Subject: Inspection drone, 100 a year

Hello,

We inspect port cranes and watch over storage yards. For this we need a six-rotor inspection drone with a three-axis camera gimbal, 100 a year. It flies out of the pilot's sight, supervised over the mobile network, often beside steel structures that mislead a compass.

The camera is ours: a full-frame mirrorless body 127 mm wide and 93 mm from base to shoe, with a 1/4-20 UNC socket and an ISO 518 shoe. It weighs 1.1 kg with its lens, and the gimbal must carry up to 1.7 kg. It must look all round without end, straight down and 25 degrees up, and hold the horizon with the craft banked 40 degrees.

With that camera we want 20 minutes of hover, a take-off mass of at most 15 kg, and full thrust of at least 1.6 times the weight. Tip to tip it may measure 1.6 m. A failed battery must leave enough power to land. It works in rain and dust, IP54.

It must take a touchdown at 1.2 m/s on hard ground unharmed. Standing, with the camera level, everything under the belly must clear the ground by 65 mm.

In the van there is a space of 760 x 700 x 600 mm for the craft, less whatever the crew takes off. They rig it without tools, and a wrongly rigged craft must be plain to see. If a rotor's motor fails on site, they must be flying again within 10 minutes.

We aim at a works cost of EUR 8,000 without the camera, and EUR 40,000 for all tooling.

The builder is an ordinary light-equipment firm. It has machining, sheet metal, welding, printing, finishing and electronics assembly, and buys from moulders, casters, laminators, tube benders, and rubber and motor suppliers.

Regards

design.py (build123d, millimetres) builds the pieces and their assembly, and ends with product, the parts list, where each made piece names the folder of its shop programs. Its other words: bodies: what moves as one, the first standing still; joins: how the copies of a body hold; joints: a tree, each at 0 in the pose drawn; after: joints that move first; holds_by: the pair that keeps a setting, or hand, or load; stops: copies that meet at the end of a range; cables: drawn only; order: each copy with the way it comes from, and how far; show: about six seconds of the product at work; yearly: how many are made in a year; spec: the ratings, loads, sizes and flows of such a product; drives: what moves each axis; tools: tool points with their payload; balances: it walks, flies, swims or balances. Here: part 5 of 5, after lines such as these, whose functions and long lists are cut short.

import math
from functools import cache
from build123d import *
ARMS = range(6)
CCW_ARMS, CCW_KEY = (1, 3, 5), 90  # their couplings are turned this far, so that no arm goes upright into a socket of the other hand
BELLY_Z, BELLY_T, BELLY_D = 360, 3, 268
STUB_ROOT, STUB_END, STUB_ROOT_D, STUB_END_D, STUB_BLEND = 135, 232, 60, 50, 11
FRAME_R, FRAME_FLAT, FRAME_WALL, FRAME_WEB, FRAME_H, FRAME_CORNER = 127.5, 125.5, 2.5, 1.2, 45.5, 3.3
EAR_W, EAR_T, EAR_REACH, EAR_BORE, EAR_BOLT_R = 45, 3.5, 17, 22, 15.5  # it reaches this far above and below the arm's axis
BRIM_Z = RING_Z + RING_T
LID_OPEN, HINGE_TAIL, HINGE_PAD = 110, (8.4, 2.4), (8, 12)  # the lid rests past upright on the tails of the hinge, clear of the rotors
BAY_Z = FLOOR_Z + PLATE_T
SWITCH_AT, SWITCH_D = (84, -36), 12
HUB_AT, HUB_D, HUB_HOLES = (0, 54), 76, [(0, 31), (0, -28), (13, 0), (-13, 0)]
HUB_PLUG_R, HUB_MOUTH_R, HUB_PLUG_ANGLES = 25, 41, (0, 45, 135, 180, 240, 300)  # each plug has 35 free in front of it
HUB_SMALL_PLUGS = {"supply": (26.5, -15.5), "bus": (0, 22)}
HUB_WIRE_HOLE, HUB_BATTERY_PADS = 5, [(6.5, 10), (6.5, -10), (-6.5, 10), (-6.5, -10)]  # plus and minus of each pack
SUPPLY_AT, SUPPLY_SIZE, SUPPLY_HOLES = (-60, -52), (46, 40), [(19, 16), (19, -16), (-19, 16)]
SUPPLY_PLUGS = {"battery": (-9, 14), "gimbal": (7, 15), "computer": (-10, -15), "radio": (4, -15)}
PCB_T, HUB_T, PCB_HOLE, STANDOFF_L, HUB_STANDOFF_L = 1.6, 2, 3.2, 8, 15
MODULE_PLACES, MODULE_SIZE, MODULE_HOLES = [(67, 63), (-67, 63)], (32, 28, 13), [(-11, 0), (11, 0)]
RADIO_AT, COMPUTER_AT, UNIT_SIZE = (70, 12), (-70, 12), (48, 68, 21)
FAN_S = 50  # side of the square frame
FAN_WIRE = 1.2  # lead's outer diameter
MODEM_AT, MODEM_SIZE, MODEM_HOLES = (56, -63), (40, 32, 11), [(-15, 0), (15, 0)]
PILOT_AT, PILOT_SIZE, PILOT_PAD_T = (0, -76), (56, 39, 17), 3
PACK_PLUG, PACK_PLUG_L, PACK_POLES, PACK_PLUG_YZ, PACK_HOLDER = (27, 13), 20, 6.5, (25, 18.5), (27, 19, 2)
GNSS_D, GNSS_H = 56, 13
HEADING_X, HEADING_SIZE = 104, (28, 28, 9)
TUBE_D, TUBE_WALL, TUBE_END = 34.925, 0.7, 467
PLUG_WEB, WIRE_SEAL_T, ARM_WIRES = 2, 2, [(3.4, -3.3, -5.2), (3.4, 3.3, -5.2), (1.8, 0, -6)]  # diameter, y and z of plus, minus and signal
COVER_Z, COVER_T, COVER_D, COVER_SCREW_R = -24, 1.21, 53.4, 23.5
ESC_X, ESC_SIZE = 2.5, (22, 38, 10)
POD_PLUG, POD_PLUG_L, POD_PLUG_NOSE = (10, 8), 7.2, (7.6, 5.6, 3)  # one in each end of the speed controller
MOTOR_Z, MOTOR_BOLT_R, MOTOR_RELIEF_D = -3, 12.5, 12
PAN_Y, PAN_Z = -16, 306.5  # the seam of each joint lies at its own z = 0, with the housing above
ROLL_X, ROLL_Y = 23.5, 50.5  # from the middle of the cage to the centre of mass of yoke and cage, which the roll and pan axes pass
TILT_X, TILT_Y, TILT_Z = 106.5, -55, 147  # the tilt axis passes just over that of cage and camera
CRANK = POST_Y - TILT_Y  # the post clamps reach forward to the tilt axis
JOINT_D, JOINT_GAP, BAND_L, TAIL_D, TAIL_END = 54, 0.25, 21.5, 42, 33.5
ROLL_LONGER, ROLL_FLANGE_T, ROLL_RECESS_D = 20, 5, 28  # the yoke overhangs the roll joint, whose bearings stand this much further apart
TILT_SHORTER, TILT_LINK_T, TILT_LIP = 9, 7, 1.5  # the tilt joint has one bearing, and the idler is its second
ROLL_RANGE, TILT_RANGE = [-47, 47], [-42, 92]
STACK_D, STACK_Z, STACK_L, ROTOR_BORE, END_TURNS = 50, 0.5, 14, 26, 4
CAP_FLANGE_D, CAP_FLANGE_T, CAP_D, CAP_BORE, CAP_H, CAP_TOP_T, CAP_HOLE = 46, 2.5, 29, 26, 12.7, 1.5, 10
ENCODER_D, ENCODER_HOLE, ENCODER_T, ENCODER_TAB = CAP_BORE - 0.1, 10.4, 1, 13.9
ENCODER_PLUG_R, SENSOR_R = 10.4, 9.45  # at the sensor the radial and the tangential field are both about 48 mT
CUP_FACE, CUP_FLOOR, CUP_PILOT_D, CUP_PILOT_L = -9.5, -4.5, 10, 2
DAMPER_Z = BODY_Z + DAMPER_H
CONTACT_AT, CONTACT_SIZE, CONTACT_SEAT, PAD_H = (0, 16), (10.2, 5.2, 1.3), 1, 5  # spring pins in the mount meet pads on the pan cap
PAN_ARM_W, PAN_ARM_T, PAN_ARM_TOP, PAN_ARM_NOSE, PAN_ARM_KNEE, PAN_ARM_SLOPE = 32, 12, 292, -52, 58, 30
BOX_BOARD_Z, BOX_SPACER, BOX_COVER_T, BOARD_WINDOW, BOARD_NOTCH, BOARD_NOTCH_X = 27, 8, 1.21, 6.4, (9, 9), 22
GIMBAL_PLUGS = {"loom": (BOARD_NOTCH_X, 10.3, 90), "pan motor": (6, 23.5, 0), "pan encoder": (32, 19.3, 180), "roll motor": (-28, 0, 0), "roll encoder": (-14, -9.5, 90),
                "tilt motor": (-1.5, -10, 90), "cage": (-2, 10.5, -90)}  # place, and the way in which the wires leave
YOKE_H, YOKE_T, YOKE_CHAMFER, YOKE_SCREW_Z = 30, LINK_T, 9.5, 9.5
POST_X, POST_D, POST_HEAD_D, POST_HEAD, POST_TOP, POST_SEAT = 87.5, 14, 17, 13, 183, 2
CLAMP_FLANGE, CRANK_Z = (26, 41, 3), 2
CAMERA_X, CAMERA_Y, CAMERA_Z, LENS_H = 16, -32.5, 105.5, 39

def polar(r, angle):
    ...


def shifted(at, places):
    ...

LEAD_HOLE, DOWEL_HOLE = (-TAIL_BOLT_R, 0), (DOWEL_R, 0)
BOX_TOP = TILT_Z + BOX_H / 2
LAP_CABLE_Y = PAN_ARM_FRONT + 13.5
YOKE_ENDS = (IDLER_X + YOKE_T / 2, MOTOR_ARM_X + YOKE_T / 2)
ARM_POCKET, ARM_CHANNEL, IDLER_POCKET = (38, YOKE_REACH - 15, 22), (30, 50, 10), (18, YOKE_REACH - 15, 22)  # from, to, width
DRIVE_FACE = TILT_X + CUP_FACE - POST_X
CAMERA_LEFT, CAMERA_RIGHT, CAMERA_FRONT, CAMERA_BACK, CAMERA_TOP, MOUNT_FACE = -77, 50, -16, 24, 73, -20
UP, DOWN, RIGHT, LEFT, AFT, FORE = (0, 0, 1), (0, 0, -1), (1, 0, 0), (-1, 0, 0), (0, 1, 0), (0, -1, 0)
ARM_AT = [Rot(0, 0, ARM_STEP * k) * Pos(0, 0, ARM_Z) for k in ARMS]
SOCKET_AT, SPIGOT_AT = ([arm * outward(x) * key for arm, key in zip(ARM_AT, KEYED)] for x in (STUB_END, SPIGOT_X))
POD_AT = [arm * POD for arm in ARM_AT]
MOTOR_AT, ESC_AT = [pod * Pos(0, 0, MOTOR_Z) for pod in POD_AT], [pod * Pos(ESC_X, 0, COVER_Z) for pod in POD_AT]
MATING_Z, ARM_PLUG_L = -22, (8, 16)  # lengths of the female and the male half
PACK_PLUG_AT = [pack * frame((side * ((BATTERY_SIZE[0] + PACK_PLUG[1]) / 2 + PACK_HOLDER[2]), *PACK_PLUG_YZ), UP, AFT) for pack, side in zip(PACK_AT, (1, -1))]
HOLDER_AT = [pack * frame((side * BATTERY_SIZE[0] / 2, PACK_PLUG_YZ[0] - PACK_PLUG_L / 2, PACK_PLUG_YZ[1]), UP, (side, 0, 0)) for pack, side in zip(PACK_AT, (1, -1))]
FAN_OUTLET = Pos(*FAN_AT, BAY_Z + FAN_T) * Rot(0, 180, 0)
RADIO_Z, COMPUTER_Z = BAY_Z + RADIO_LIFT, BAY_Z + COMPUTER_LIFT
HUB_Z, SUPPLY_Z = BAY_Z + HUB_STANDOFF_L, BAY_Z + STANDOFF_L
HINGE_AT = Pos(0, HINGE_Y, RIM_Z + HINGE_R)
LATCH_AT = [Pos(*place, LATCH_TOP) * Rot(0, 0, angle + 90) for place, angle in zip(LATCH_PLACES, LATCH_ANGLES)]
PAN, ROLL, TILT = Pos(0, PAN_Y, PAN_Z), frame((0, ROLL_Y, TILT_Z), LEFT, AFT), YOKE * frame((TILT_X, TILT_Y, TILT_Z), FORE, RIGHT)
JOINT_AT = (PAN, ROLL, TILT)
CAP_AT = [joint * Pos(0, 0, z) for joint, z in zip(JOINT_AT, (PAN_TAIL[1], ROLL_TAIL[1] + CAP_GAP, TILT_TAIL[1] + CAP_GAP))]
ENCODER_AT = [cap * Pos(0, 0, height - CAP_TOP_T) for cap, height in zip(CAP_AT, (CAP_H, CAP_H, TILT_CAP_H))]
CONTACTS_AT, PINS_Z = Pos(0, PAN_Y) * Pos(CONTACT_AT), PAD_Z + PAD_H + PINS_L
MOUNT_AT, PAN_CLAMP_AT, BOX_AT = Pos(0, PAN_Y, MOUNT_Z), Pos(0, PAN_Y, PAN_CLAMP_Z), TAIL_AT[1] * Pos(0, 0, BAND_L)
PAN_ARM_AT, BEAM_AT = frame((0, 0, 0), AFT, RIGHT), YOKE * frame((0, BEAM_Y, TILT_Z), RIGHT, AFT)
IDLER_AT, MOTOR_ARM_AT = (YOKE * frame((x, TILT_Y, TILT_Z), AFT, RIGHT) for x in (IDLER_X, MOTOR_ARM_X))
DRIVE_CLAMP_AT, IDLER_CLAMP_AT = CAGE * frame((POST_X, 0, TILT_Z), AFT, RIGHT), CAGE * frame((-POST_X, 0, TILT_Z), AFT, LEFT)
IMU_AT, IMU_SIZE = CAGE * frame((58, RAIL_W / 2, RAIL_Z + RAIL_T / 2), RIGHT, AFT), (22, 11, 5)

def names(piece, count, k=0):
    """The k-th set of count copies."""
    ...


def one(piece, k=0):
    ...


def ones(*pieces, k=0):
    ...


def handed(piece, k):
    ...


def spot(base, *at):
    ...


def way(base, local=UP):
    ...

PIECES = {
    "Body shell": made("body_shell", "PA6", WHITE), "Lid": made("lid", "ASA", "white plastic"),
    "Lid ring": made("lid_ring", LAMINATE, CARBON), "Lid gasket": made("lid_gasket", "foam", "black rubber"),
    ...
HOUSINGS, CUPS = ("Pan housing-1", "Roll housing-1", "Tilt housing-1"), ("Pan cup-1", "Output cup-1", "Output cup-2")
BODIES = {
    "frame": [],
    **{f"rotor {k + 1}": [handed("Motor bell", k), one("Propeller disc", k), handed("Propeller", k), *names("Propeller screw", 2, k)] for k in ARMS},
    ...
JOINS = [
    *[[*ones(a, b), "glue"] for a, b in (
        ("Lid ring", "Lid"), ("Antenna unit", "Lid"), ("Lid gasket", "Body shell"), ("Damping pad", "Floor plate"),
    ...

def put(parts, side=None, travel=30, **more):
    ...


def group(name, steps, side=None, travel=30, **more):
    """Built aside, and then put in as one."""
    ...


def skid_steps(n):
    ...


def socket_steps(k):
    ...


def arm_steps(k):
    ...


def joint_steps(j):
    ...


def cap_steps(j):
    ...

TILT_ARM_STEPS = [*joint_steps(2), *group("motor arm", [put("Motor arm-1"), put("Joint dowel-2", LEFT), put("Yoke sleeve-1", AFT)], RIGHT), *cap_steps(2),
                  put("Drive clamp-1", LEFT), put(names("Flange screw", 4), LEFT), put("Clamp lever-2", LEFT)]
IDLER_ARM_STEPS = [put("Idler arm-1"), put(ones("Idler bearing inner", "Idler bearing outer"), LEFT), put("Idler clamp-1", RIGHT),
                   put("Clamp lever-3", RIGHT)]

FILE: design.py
YOKE_STEPS = [put("Yoke beam-1"), *group("tilt arm", TILT_ARM_STEPS, FORE), *group("idler arm", IDLER_ARM_STEPS, FORE), put(names("Yoke screw", 4), AFT),
              put("Beam cover-1", AFT)]
ROLL_STEPS = [*joint_steps(1), *group("box", [put("Controller box-1"), put("Joint dowel-1", FORE), put("Lap sleeve-1", UP)], AFT), *cap_steps(1),
              *group("yoke", YOKE_STEPS, FORE), put(names("Beam screw", 4), FORE), put(names("Cage post", 2), UP, 80), put(names("Index screw", 2), AFT, 12),
              *group("bottom rail", [put("Bottom rail-1"), put("Inertial sensor-1", AFT), put("Plate wedge-1", UP), put("Clamp lever-4", DOWN)], DOWN),
              put(names("Bottom rail screw", 2), DOWN), put(names("Upper post", 2), UP, 45), put(names("Post set screw", 2), AFT),
              put("Top rail-1", UP), put(names("Top rail screw", 2), UP), put("Idler cover-1", LEFT), put("Shoe knob-1", UP), put("Shoe nut-1", DOWN),
              *group("camera", [put(ones("Camera", "Lens", "Front glass", "Lens hood")), put("Camera plate-1", DOWN), put("Camera screw-1", DOWN),
                                put("Shoe foot-1", AFT)], FORE, 90), put("Stop screw-1", DOWN),
              put("Tilt cover-1", RIGHT), put(names("Tilt cover screw", 2), RIGHT)]
GIMBAL_STEPS = [*joint_steps(0), put("Lock ring-1", UP), *cap_steps(0), put(ones("Slip ring body", "Slip ring rotor"), UP), put("Gimbal contacts-1", UP),
                put("Stop pin-1", DOWN), *group("pan arm", [put("Pan arm-1"), put("Arm sleeve-1", UP)], DOWN), put("Pan arm cover-1", RIGHT),
                put("Pan clamp-1", DOWN), put(names("Pan clamp screw", 4), DOWN), put("Clamp lever-1", LEFT),
                *group("yoke and cage", ROLL_STEPS, DOWN, 100), put(names("Lap screw", 4), AFT),
                put("Gimbal board-1", AFT), put(names("Box spacer", 4), AFT), *group("box cover", [put("Box cover-1"), put("Box gasket-1", FORE)], AFT),
                put(names("Box screw", 4), AFT)]
# Hub, power modules and the leads of the battery plugs are soldered together on the bench; all else that leaves the floor plate is plugged.
BAY_STEPS = [put("Floor plate-1"), put(ones("Fan frame", "Fan rotor", "Fan leads"), UP), put(names("Fan screw", 2), DOWN), put(names("Fan nut", 2), UP),
             *[step for unit in ("Radio", "Computer") for step in group(unit.lower(), [put(one(unit)), put(names(f"{unit} standoff", 4), DOWN)], UP)],
             put(names("Hub standoff", 4) + names("Board standoff", 3), UP), put(names("Standoff screw", 15), DOWN),
             put(ones("Power hub", "Supply board"), UP), put(names("Board screw", 7), UP), put(["Modem-1", *names("Power module", 2)], UP),
             put(names("Unit screw", 2) + names("Module screw", 4), DOWN), put("Damping pad-1", UP), put("Flight controller-1", UP)]
MOUNT_STEPS = [put("Gimbal mount-1"), put("Mount key-1", RIGHT), put("Mount contacts-1", UP), put("Mount seal-1", UP), put("Damper plate-1", UP),
               put(names("Mount screw", 4), UP)]
LID_STEPS = [put("Lid-1"), put("Lid ring-1", DOWN), put(["Antenna unit-1", *names("Heading antenna", 2)], DOWN),
             *[put(ones("Latch housing", "Latch spindle", k=n), UP) for n in (0, 1)], *[put(names(piece, 2), DOWN) for piece in ("Latch nut", "Latch tongue", "Tongue screw")]]
SHELL_STEPS = [put("Body shell-1"), put(ones("Hinge fixed leaf", "Hinge moving leaf"), UP), put(names("Hinge screw", 2), UP),
               put(names("Hinge nut", 2), path=[[0, 0, -8], [0, -30, 0], [0, 0, 30]]), put("Lid gasket-1", UP)]
ORDER = [
    put("Belly plate-1"), put(names("Floor standoff", 6), UP), put(names("Saddle screw", 8), UP), put("Centre frame-1", UP), put(names("Belly screw", 12), DOWN),
    put(names("Leg hoop", 2), DOWN), put(names("Hoop saddle", 4), DOWN), put(names("Saddle nut", 8), DOWN),
    put(names("Hoop guide", 2), AFT), put(names("Hoop guide", 2, 1), FORE), put(names("Guide screw", 4), UP),
    *group("left skid", skid_steps(0), DOWN), *group("right skid", skid_steps(1), DOWN), put(names("Tee screw", 4), AFT),
    put("Mount shroud-1", DOWN), put(names("Vent filter", 2), UP), put("Vent gasket-1", UP), put("Arming switch-1", DOWN), put("Switch nut-1", UP),
    put(names("Damper", 4), UP), put(names("Damper washer", 4), DOWN), put(names("Lower damper screw", 4), DOWN),
    *group("mount", MOUNT_STEPS, UP, 50), put(names("Upper damper screw", 4), UP),
    *group("shell", SHELL_STEPS, UP, 80),
    *[step for k in ARMS for step in (*group(f"socket {k + 1}", socket_steps(k), way(SOCKET_AT[k]), 115), put(names("Socket screw", 4, k), way(SOCKET_AT[k], DOWN)))],
    put(names("Stub screw", 6), UP), *group("bay", BAY_STEPS, UP, 135), put(names("Floor screw", 6), UP, 130),
    *group("deck", [put("Deck-1"), put(names("Battery pad", 2), UP)], UP, 100), put(names("Deck screw", 12), UP, 90),
    *[step for k in ARMS for step in group(f"arm {k + 1}", arm_steps(k), way(SOCKET_AT[k]), 60)],
    *group("gimbal", GIMBAL_STEPS, DOWN, 40), put("Safety screw-1", LEFT),
    *[put(ones("Battery", "Socket holder", "Battery socket", k=n), UP, 90) for n in (0, 1)], put(names("Battery strap", 4), in_place="wound"),
    put(names("Battery plug", 2), path=[[0, 10, 0], [0, 0, 85]]),
    *group("lid", LID_STEPS, path=[[0, 12, 0], [0, 0, 30]]), put(names("Lid washer", 2), UP), put(names("Lid screw", 2), UP),
    *[put(part, way(POD_AT[k])) for k in ARMS for part in (handed("Propeller", k), one("Propeller disc", k), names("Propeller screw", 2, k))],
]


def lead(d, finish, *stations):
    """A cable through stations of (body, frame, point, heading)."""
    return {"d": d, "finish": finish, "through": [[body, spot(base, *at), way(base, Vector(heading).normalized())] for body, base, at, heading in stations]}


def run(body, base, *stations):
    return [(body, base, at, heading) for at, heading in stations]


def radial(r, angle, z):
    return (*polar(r, angle), z)


def fixed(*stations):
    return run("frame", Location(), *stations)


SLEEVE, PLUS, MINUS, SIGNAL = "black rubber", "red rubber", "black rubber", "grey rubber"
LOOM_Z, HUB_TOP, PACK_LEAD_D = 398, HUB_Z + HUB_T, 6.3


def arm_loom(k, *route):
    """From a plug of the hub, through the ear, to the receptacle of arm k."""
    angle = HUB_PLUG_ANGLES[k]
    mouth = shifted(HUB_AT, [polar(HUB_MOUTH_R, angle)])[0]
    return lead(6, SLEEVE, *fixed(((*mouth, HUB_TOP + 4), radial(1, angle, 0)), *route),
                *run("frame", ARM_AT[k], ((FRAME_FLAT - EAR_T, 0, -5.5), (1, 0, 0.55)), ((150, 0, 0), RIGHT), ((STUB_END + MATING_Z - ARM_PLUG_L[0], 0, 0), RIGHT)))


def mirrored(route):
    return [((-at[0], *at[1:]), (-heading[0], *heading[1:])) for at, heading in route]


TO_SIDE_ARM = [((80, 55, LOOM_Z - 9), RIGHT), ((101, 34, LOOM_Z - 7), (0, -1, 0.1)), ((101, 22, LOOM_Z - 4), (0, -1, 0.35))]
TO_REAR_ARM = [((45, 94, LOOM_Z - 1), (0.85, 0.45, 0.8))]
TO_FRONT_ARM = [((33, -6, LOOM_Z - 7), (0.35, -1, 0.1)), ((39, -45, LOOM_Z - 2), (0.1, -1, 0.1)), ((48, -83, LOOM_Z + 1), (0.5, -0.87, 0.15))]
ROUTES = [TO_SIDE_ARM, TO_REAR_ARM, mirrored(TO_REAR_ARM), mirrored(TO_SIDE_ARM), mirrored(TO_FRONT_ARM), TO_FRONT_ARM]

# Round the inside of a pod; with this slack the vent cover comes down 25, and both plugs are in the open.
FEED_LOOP = [((-10, 0, -10.8), RIGHT), ((17, 0, -10.8), (1, 0, -0.1)), ((28.5, -11.3, -14.5), (0, -1, -0.25)), ((17, -22.6, -18.5), (-1, 0, -0.12)),
             ((POD_PLUG[0] / 2, -(ESC_SIZE[1] + POD_PLUG_L) / 2, COVER_Z + ESC_SIZE[2] / 2), LEFT)]
MOTOR_LOOP = [((0, -21.5, MOTOR_Z + 5.5), DOWN), ((3, -23.5, -5.5), (0.6, -0.4, -0.7)), ((11, -28, -8.5), (0.9, -0.4, 0)), ((29, -20, -6.5), (0.55, 0.85, 0)),
              ((35, 2, -7.5), (0, 1, -0.1)), ((24, 21, -14), (-0.85, 0.4, -0.45)), ((POD_PLUG[0] / 2, (ESC_SIZE[1] + POD_PLUG_L) / 2, COVER_Z + ESC_SIZE[2] / 2), LEFT)]
TREFOIL = [(-1.7, 0.9), (1.7, 0.9), (0, -1.8)]


def beside(stations, u, v):
    """The stations of one core in a bundle; u is counted from y at the first, and the bundle doesn't twist."""
    across, core = Vector(AFT), []
    for at, heading in stations:
        ahead = Vector(heading).normalized()
        across = (across - ahead * across.dot(ahead)).normalized()
        core.append((tuple(Vector(at) + across * u + ahead.cross(across) * v), heading))
    return core


def arm_cables(k):
    feeds = [lead(d, finish, *run("frame", SOCKET_AT[k], ((0, y, MATING_Z + ARM_PLUG_L[1]), UP)), *run("frame", ARM_AT[k], ((TUBE_END - PLUG_WEB, y, z), RIGHT)),
                  *run("frame", POD_AT[k], *beside(FEED_LOOP, *core)))
             for (d, y, z), finish, core in zip(ARM_WIRES, (PLUS, MINUS, SIGNAL), TREFOIL)]
    phases = [lead(3, SLEEVE, *run("frame", POD_AT[k], *beside(MOTOR_LOOP, *core))) for core in TREFOIL]
    return [arm_loom(k, *ROUTES[k]), *feeds, *phases]


MODULE_TOP = BAY_Z + MODULE_SIZE[2]


def arch(d, finish, start, end, height):
    """A lead between the tops of two things in the bay."""
    across = Vector(end[0] - start[0], end[1] - start[1], 0).normalized()
    near = [tuple(Vector(*at[:2], height) + across * sense * min(height - at[2], 4 * d)) for at, sense in ((start, 1), (end, -1))]
    return lead(d, finish, *fixed((start, UP), (near[0], tuple(across)), (near[1], tuple(across)), (end, DOWN)))


def battery_cables(n):
    """Plus and minus side by side and low, far from the compass: from the pack into its socket, from the plug down to the power module, and on to the hub."""
    side, cables = 1 - 2 * n, []
    for finish, pad, sense in zip((PLUS, MINUS), shifted(HUB_AT, HUB_BATTERY_PADS[2 * n:]), (1, -1)):
        pole, lane = sense * PACK_POLES, sense * (PACK_LEAD_D + 0.2) / 2
        inlet = (side * (MODULE_PLACES[0][0] + 8.5) + side * lane, MODULE_PLACES[0][1] + 3)
        cables.append(lead(PACK_LEAD_D, finish, *run("frame", HOLDER_AT[n], ((pole, 0, 0), UP), ((pole, 0, PACK_HOLDER[2]), UP))))
        cables.append(lead(PACK_LEAD_D, finish, *run("frame", PACK_PLUG_AT[n], ((pole, 0, PACK_PLUG_L), UP)),
                           *fixed(((*inlet, LOOM_Z + 12 + pole), DOWN), ((*inlet, MODULE_TOP), DOWN))))
        cables.append(arch(PACK_LEAD_D, finish, (side * (MODULE_PLACES[0][0] - 11), MODULE_PLACES[0][1] + 6.5 + lane, MODULE_TOP), (*pad, HUB_TOP), LOOM_Z + 5.5))
    return cables


def module_lead(n, d, y, *route):
    """From the outer end of a power module, forward along the edge of the floor plate."""
    side = 1 - 2 * n
    start = (side * (MODULE_PLACES[0][0] + MODULE_SIZE[0] / 2), y, MODULE_TOP - 3)
    return lead(d, SIGNAL, *fixed((start, (side, 0, 0)), ((side * (y + 46), 38, MODULE_TOP + 1), FORE), *route))


def patch(d, start, end):
    """A plugged lead between the tops of two units in the bay."""
    return arch(d, SIGNAL, start, end, LOOM_Z + 6)


def to_radio(x, start, *route):
    """From the top of a unit to a socket in the front of the radio."""
    return lead(2.5, SIGNAL, *fixed((start, UP), *route, ((x, RADIO_AT[1] - UNIT_SIZE[1] / 2, LOOM_Z + 2), AFT)))


def antenna_lead(d, aside, *start):
    """Up behind the deck's end stop to the antenna unit; its loop lets the lid open."""
    bundle = Pos(aside, aside)
    loop = [((10, 95, LOOM_Z + 5), AFT), ((10, 106, LOOM_Z + 16), UP), ((0, 106, 425), LEFT), ((-10, 106, 425), LEFT), ((-20, 106, 435), UP), ((-10, 106, 445), RIGHT),
            ((10, 106, 445), RIGHT), ((20, 106, 455), UP), ((10, 106, 465), LEFT), ((0, 106, 476), UP)]
    return lead(d, SIGNAL, *fixed(*start), *run("frame", bundle, *loop),
                *run("lid", bundle, ((0, 88, BRIM_Z - 2.5), (0, -1, 0.25))), *run("lid", Location(), ((aside, GNSS_D / 2, BRIM_Z + 8), FORE)))


PILOT_TOP, COMPUTER_PORTS, SUPPLY_TOP = BAY_Z + PILOT_PAD_T + PILOT_SIZE[2], COMPUTER_Z + UNIT_SIZE[2] - 6, SUPPLY_Z + PCB_T
MOUNT_CONTACTS = [spot(CONTACTS_AT, x, 0, DAMPER_Z) for x in (-3, 0.3, 3.2)]  # supply, CAN and USB
SUPPLY_PLUG = {name: (*shifted(SUPPLY_AT, [at])[0], SUPPLY_TOP) for name, at in SUPPLY_PLUGS.items()}
HUB_PLUG = {name: (*shifted(HUB_AT, [at])[0], HUB_TOP) for name, at in HUB_SMALL_PLUGS.items()}
BAY_CABLES = [
    patch(3, HUB_PLUG["supply"], SUPPLY_PLUG["battery"]), patch(2.5, HUB_PLUG["bus"], (-4, -62, PILOT_TOP)),
    patch(2.5, SUPPLY_PLUG["computer"], (-72.5, -14, COMPUTER_PORTS)), patch(2.5, (-10, -64, PILOT_TOP), (-57.5, -14, COMPUTER_PORTS)),
    to_radio(64, SUPPLY_PLUG["radio"], ((-44, -65, LOOM_Z + 6), (1, 0.2, 0)), ((46, -46, LOOM_Z + 6), (1, 0.2, 0))),
    *[lead(FAN_WIRE, finish, *run("frame", Pos(side * FAN_WIRE / 2, side * FAN_WIRE / 2), (SUPPLY_PLUG["radio"], UP), ((-48, -60, LOOM_Z - 11), (1, 0.6, 0)),
                                  ((40, -40, LOOM_Z - 10), (1, 0.3, -0.1))), *run("frame", FAN_OUTLET, ((side * FAN_WIRE / 2, -FAN_S / 2 - 12, FAN_WIRE / 2), AFT)))
      for finish, side in ((PLUS, 1), (MINUS, -1))],
    to_radio(72, (12, -64, PILOT_TOP), ((22, -62, LOOM_Z + 6), (1, 0.2, 0)), ((52, -52, LOOM_Z + 5), (1, 0.4, 0))),
    patch(2.5, (-57.5, 0, COMPUTER_PORTS), (48, -56, BAY_Z + MODEM_SIZE[2])),  # video to modem and radio
    to_radio(56, (-57.5, 26, COMPUTER_PORTS), ((-49, 20, LOOM_Z + 6), (1, -0.7, 0)), ((42, -36, LOOM_Z + 5), (1, -0.2, 0))),
    patch(3, SUPPLY_PLUG["gimbal"], MOUNT_CONTACTS[0]), patch(2, (5, -62, PILOT_TOP), MOUNT_CONTACTS[1]), patch(2, (-57.5, 12, COMPUTER_PORTS), MOUNT_CONTACTS[2]),
    *[module_lead(n, 2.5, 58, ((side * 102, -30, LOOM_Z - 8), (-side * 0.25, -1, 0.1)), ((side * 62, -80, LOOM_Z - 8), (-side, -0.5, -0.1)),
                  ((side * PILOT_SIZE[0] / 2, -88, PILOT_TOP - 6), (-side, 0, 0))) for n, side in enumerate((1, -1))],
    module_lead(0, 2, 54, ((100, -14, LOOM_Z - 8), (0, -1, 0.3)), ((92, -31, LOOM_Z - 6), (-0.7, -0.8, -0.2)), ((SWITCH_AT[0] + 2.5, SWITCH_AT[1], BELLY_Z + 22), DOWN)),
    module_lead(1, 2, 54, ((-100, -10, LOOM_Z - 6), (0, -1, 0.4)), ((-80, -31, LOOM_Z + 3), RIGHT), ((66, -36, LOOM_Z + 3), RIGHT),
                ((SWITCH_AT[0] - 2.5, SWITCH_AT[1], BELLY_Z + 22), DOWN)),
    antenna_lead(3, 0, ((0, -70, PILOT_TOP), UP), ((2, -56, LOOM_Z + 5), AFT)),
    antenna_lead(1.4, 2.3, ((60, -70, BAY_Z + MODEM_SIZE[2]), UP), ((52, -60, LOOM_Z + 6), (-0.8, 1, 0)), ((22, 0, LOOM_Z + 5), (-0.2, 1, 0))),
    antenna_lead(1.4, -2.3, ((RADIO_AT[0] - UNIT_SIZE[0] / 2, 24, LOOM_Z + 3), LEFT), ((14, 54, LOOM_Z + 8.5), (-0.1, 1, 0))),
    *[lead(1.4, SLEEVE, *run("lid", Location(), ((side * (HEADING_X - HEADING_SIZE[0] / 2), 0, BRIM_Z - 3), (-side, 0, 0)), ((side * GNSS_D / 2, 0, BRIM_Z + 8), (-side, 0, 0))))
      for side in (1, -1)]]

CAP_TOP, WINDING_TOP = TAIL_END + CAP_H, STACK_Z + STACK_L + END_TURNS
PLUG_Z = BOX_BOARD_Z + PCB_T + 1.4


def to_encoder(body, j):
    """Down through the window of a cap, and in to the plug under the board."""
    under_board = -ENCODER_T - 0.9
    return run(body, ENCODER_AT[j], ((LEAD_HOLE[0], 2.4, under_board + 4.6), DOWN), ((-ENCODER_PLUG_R - 2.4, 2, under_board), RIGHT))


def to_windings(body, joint, longer=0):
    return run(body, joint, ((*LEAD_HOLE, CAP_TOP + longer), DOWN), ((*LEAD_HOLE, WINDING_TOP), DOWN))


def down_the_pan_arm(x):
    """From the slip ring's rotor into the controller box; x keeps the leads side by side."""
    slope = (0, math.sin(math.radians(PAN_ARM_SLOPE)), -math.cos(math.radians(PAN_ARM_SLOPE)))
    return run("pan link", Location(), ((x, PAN_Y, PAN_Z + CAP_TOP - 10), DOWN), ((x, PAN_Y, 292.5), DOWN), ((x, PAN_Y + 8, 284.5), AFT), ((x, 54, 286), AFT),
               ((x, 70, 277), slope), ((x, 106, 214.5), slope), ((x, LAP_CABLE_Y, 200), DOWN), ((x, LAP_CABLE_Y, BOX_TOP + 2), DOWN))


def along_the_yoke(y):
    """From the window of the gimbal board through the roll shaft and the beam to the pocket of the motor arm."""
    return [*run("pan link", ROLL, ((0, 0.8 * y, CAP_TOP + ROLL_LONGER + 2), DOWN)), *run("yoke", ROLL, ((0, y, CUP_FACE - 1), DOWN)),
            *run("yoke", BEAM_AT, ((ROLL_X + 7, -y, 4), RIGHT), ((YOKE_ENDS[1] - 22, -y, 6), RIGHT), ((YOKE_ENDS[1] - 6, -y, 7), RIGHT), ((YOKE_ENDS[1], -y, 1), DOWN)),
            *run("yoke", MOTOR_ARM_AT, ((ARM_POCKET[1] - 4, y, YOKE_T / 2), LEFT), ((44, y, 7), LEFT))]


def through_the_tilt_shaft(y):
    return [*run("yoke", MOTOR_ARM_AT, ((32, y + 3, 15), (-1, 0, 0.9)), ((17, y + 3, 21.7), LEFT), ((6, y, 21.8), LEFT), ((0, y, 15.9), DOWN)),
            *run("cage", DRIVE_CLAMP_AT, ((-CRANK, y, DRIVE_FACE - CLAMP_FLANGE[2]), DOWN))]


def in_the_box(*stations):
    return run("pan link", BOX_AT, *stations)


def board_plug(name, aside=0, leaving=True):
    """The mouth of a plug on the gimbal board."""
    x, y, angle = GIMBAL_PLUGS[name]
    return (tuple((Pos(x, y, PLUG_Z) * Rot(0, 0, angle) * Pos(3.2, aside)).position), radial(1 if leaving else -1, angle, 0))


def round_the_board(x):
    """From the pan arm through the notch in the board's edge."""
    return [*down_the_pan_arm(x), *in_the_box(((9, 24.5 - x / 2, 18.5), RIGHT), ((13, 24.5 - x / 2, 18.5), (1, 0.1, 0)), ((BOARD_NOTCH_X - x, 26.5, 26), (0.2, -0.2, 1)))]


def gimbal_phase(n):
    """One of the three cores of each joint's motor; n is -1, 0 or 1."""
    return [lead(0.9, SLEEVE, *stations) for stations in (
        [*run("frame", PAN, ((-6, n, CAP_TOP + 13), LEFT)), *to_windings("frame", PAN * Pos(0, n))],
        [*round_the_board(2.1 + 0.9 * n), *in_the_box(((15, 23.5 - 2 * n, PLUG_Z + 1), LEFT), board_plug("pan motor", -2 * n, False))],
        [*in_the_box(board_plug("roll motor", 2 * n), ((-20.8, n, PLUG_Z), RIGHT)), *to_windings("pan link", ROLL * Pos(0, n), ROLL_LONGER)],
        [*in_the_box(board_plug("tilt motor", 2 * n)), *along_the_yoke(0.9 * n - 2),
         *run("yoke", MOTOR_ARM_AT, ((32, n - 1.8, 13.5), (-1, 0, 0.9)), ((21.5, n, 19.7), LEFT)), *to_windings("yoke", TILT * Pos(0, -n), -TILT_SHORTER)])]


GIMBAL_CABLES = [
    *gimbal_phase(-1), *gimbal_phase(0), *gimbal_phase(1),
    lead(2.4, SLEEVE, *run("frame", CAP_AT[0], ((0, CONTACT_AT[1] - CONTACT_SIZE[1] / 2, CAP_H + 2.5), (0, -1, 0.3)), ((0, 6, CAP_H + 6), (0, -1, 0.7)))),
    lead(2.4, SLEEVE, *round_the_board(-0.5), *in_the_box(((BOARD_NOTCH_X, 19, PLUG_Z + 0.8), FORE), board_plug("loom", 0, False))),
    lead(1.5, SIGNAL, *run("frame", PAN, ((-6, 2.4, CAP_TOP + 9), LEFT)), *to_encoder("frame", 0)),
    lead(1.5, SIGNAL, *round_the_board(-2.5), *in_the_box(((24.4, 23.6, PLUG_Z - 0.6), (0, -1, 0.7)), board_plug("pan encoder", 0, False))),
    lead(1.5, SIGNAL, *in_the_box(board_plug("roll encoder")), *to_encoder("pan link", 1)),
    lead(1.5, SIGNAL, *in_the_box(board_plug("cage", -2)), *along_the_yoke(0.1), *run("yoke", MOTOR_ARM_AT, ((34, -1, 15.5), (-1, 0, 1)), ((22.3, -2.4, 21.8), LEFT)),
         *to_encoder("yoke", 2)),
    lead(1, SIGNAL, *in_the_box(board_plug("cage")), *along_the_yoke(1.35), *through_the_tilt_shaft(-0.8),
         *run("cage", DRIVE_CLAMP_AT, ((-CRANK, -12, -7), FORE), ((-14, -43, -12), (1, -0.2, 0)), ((8, -44, -12), RIGHT)),
         *run("cage", IMU_AT, ((IMU_SIZE[0] / 2, 0, IMU_SIZE[2] / 2), LEFT))),
    lead(1.5, SLEEVE, *in_the_box(board_plug("cage", 2)), *along_the_yoke(2.6), *through_the_tilt_shaft(0.8),
         *run("cage", DRIVE_CLAMP_AT, ((-21, 7, -9), (0.6, 0.7, -1)), ((-13, 12, CAMERA_X + CAMERA_RIGHT - POST_X), DOWN)))]

GIMBAL_AXES = (("pan", "frame", "pan link", None), ("roll", "pan link", "yoke", ROLL_RANGE), ("tilt", "yoke", "cage", TILT_RANGE))
FULL_THRUST = 42
SPIN = {f"rotor {k + 1}": 1 if k in CCW_ARMS else -1 for k in ARMS}


def flying(second, **gimbal):
    return {"move": {**{name: sense * 1080 * second for name, sense in SPIN.items()}, **gimbal}, "seconds": 1.2, "steady": True}


product = {
    "name": "Six-rotor inspection drone with camera gimbal",
    "yearly": 100,
    "pieces": PIECES,
    "bodies": BODIES,
    "joins": JOINS,
    "joints": [
        *[{"name": f"rotor {k + 1}", "type": "hinge", "on": "frame", "moves": f"rotor {k + 1}", "at": spot(MOTOR_AT[k], 0, 0, 0), "axis": way(MOTOR_AT[k])} for k in ARMS],
        *[{"name": name, "type": "hinge", "on": parent, "moves": child, "at": spot(at, 0, 0, 0), "axis": way(at), **({"range": span} if span else {})}
          for (name, parent, child, span), at in zip(GIMBAL_AXES, JOINT_AT)],
        {"name": "lid", "type": "hinge", "on": "frame", "moves": "lid", "at": spot(HINGE_AT, 0, 0, 0), "axis": LEFT, "range": [0, LID_OPEN],
         "after": {"latch 1": 90, "latch 2": 90}, "holds_by": "hand"},
        *[{"name": f"latch {n + 1}", "type": "hinge", "on": "lid", "moves": f"latch {n + 1}", "at": spot(at, 0, 0, 0), "axis": UP,
           "holds_by": ones("Latch housing", "Latch spindle", k=n)} for n, at in enumerate(LATCH_AT)]],
    # The gimbal board keeps roll and tilt 2 degrees inside their stops.
    "stops": [{"joint": "lid", "at": LID_OPEN, "between": ones("Lid", "Hinge fixed leaf")},
              *[{"joint": name, "at": end, "between": [one("Range pin", j - 1), HOUSINGS[j]]} for j, (name, _, _, span) in enumerate(GIMBAL_AXES) for end in span or ()]],
    "drives": [
        *[{"joint": f"rotor {k + 1}", "by": [one("Motor stator", k), handed("Motor bell", k)], "rated": 0.6, "peak": 1.0, "speed": 39600} for k in ARMS],
        *[{"joint": axis[0], "by": ones("Joint stator", "Joint rotor", k=j), "rated": 0.42, "peak": 1.0, "speed": 180} for j, axis in enumerate(GIMBAL_AXES)]],
    # The gimbal carries 1.7 kg, of which the camera that is fitted takes 1.1. Camera plate, post clamps and yoke beam slide until a load
    # lies where the roll and tilt axes cross, as this camera does, and the pan arm until all hangs under the pan axis; the rest is taken there
    "tools": [{"on": "Camera-1", "at": [0, TILT_Y, TILT_Z], "payload_kg": 0.6}],
    "balances": True,
    # Battery rail: two 6S packs in parallel, 22.2 V, 80 A in hover and 225 A peak; each feeds the hub through a 150 A plug, 8 AWG leads and a 150 A power module.
    # A pack's own protection reads its cells and its thermistor; its socket is the shrouded half.
    # Output: a rotor lifts 21 N at 4,600 rpm in hover, and 42 N at 6,600 rpm and 37 A; together that is twice the weight.
    # Rotors: each 60 A speed controller sits in its pod; a 2.5 mm2 pair and its signal wire reach it through the hub's loom and the arm plug; it and the motor's three leads are plugged.
    # Flight controller and antenna unit: 5 V 3 A from each power module, ahead of its switch and of every fuse; the same lead gives that pack's voltage and current.
    # Supply board, behind the hub's 8 A fuse: 5 V 2 A for computer and modem (fuse 1 A), 12 V 2 A for radio and fan (2 A), and 22.2 V for the gimbal (4 A).
    # No two of its leads can be swapped: the feed comes by a Micro-Fit plug (8.5 A), 5 V leaves by a JST XH (3 A), 12 V by a four-way PH (2 A a pin), 22.2 V by a VH (10 A).
    # Gimbal mount: eight spring pins carry that supply (two a pole), CAN from the flight controller and USB to the computer; the slip ring takes them on.
    # Gimbal board: a 5.5 A three-phase driver for each motor (4 A peak; it holds its whole draw to 4 A), SSI to the three encoders, I2C to the inertial sensor.
    # Camera: 5 V from the gimbal board; its USB pair crosses that board and the slip ring to the computer, which sends the video to radio (Ethernet) and modem.
    # Antenna unit: a lead to the flight controller, and a coaxial one each to the modem and the radio. Two antennas 208 apart give the heading; the compass backs them up.
    # Cooling: the fan draws about 1 l/s through the right vent and blows it on the radio; it leaves past the computer, through the left vent.
    # The pan motor and its encoder are reached back through the slip ring, which gives each phase and supply core two ways.
    # The tilt leads pass the hollow roll shaft; those of the inertial sensor and the camera pass the tilt shaft too.
    # Stop: the arming switch has a contact and a pair for each power module; pressed in, it opens both, which cuts rotors and gimbal; the packs are plugged in that state.
    # A broken pair turns off its own module, and the other pack carries the hover. By radio, the flight controller disables the speed controllers and, over CAN, the gimbal's drivers. There are no brakes.
    "cables": [*[cable for k in ARMS for cable in arm_cables(k)], *battery_cables(0), *battery_cables(1), *BAY_CABLES, *GIMBAL_CABLES],
    "order": ORDER,
    "show": [flying(1, tilt=30), flying(2, pan=-60, tilt=15), flying(3, pan=60, roll=20, tilt=-25), flying(4, pan=180, roll=-20, tilt=20), flying(5, pan=360, roll=0, tilt=0)],
    "spec": {"grams": 11000, "volts": 22.2, "watts": 1770, "run_hours": 0.33, "ip": 54,
             "loads": [{"on": "Motor base-1", "newtons": FULL_THRUST, "way": way(MOTOR_AT[0])}]},
}
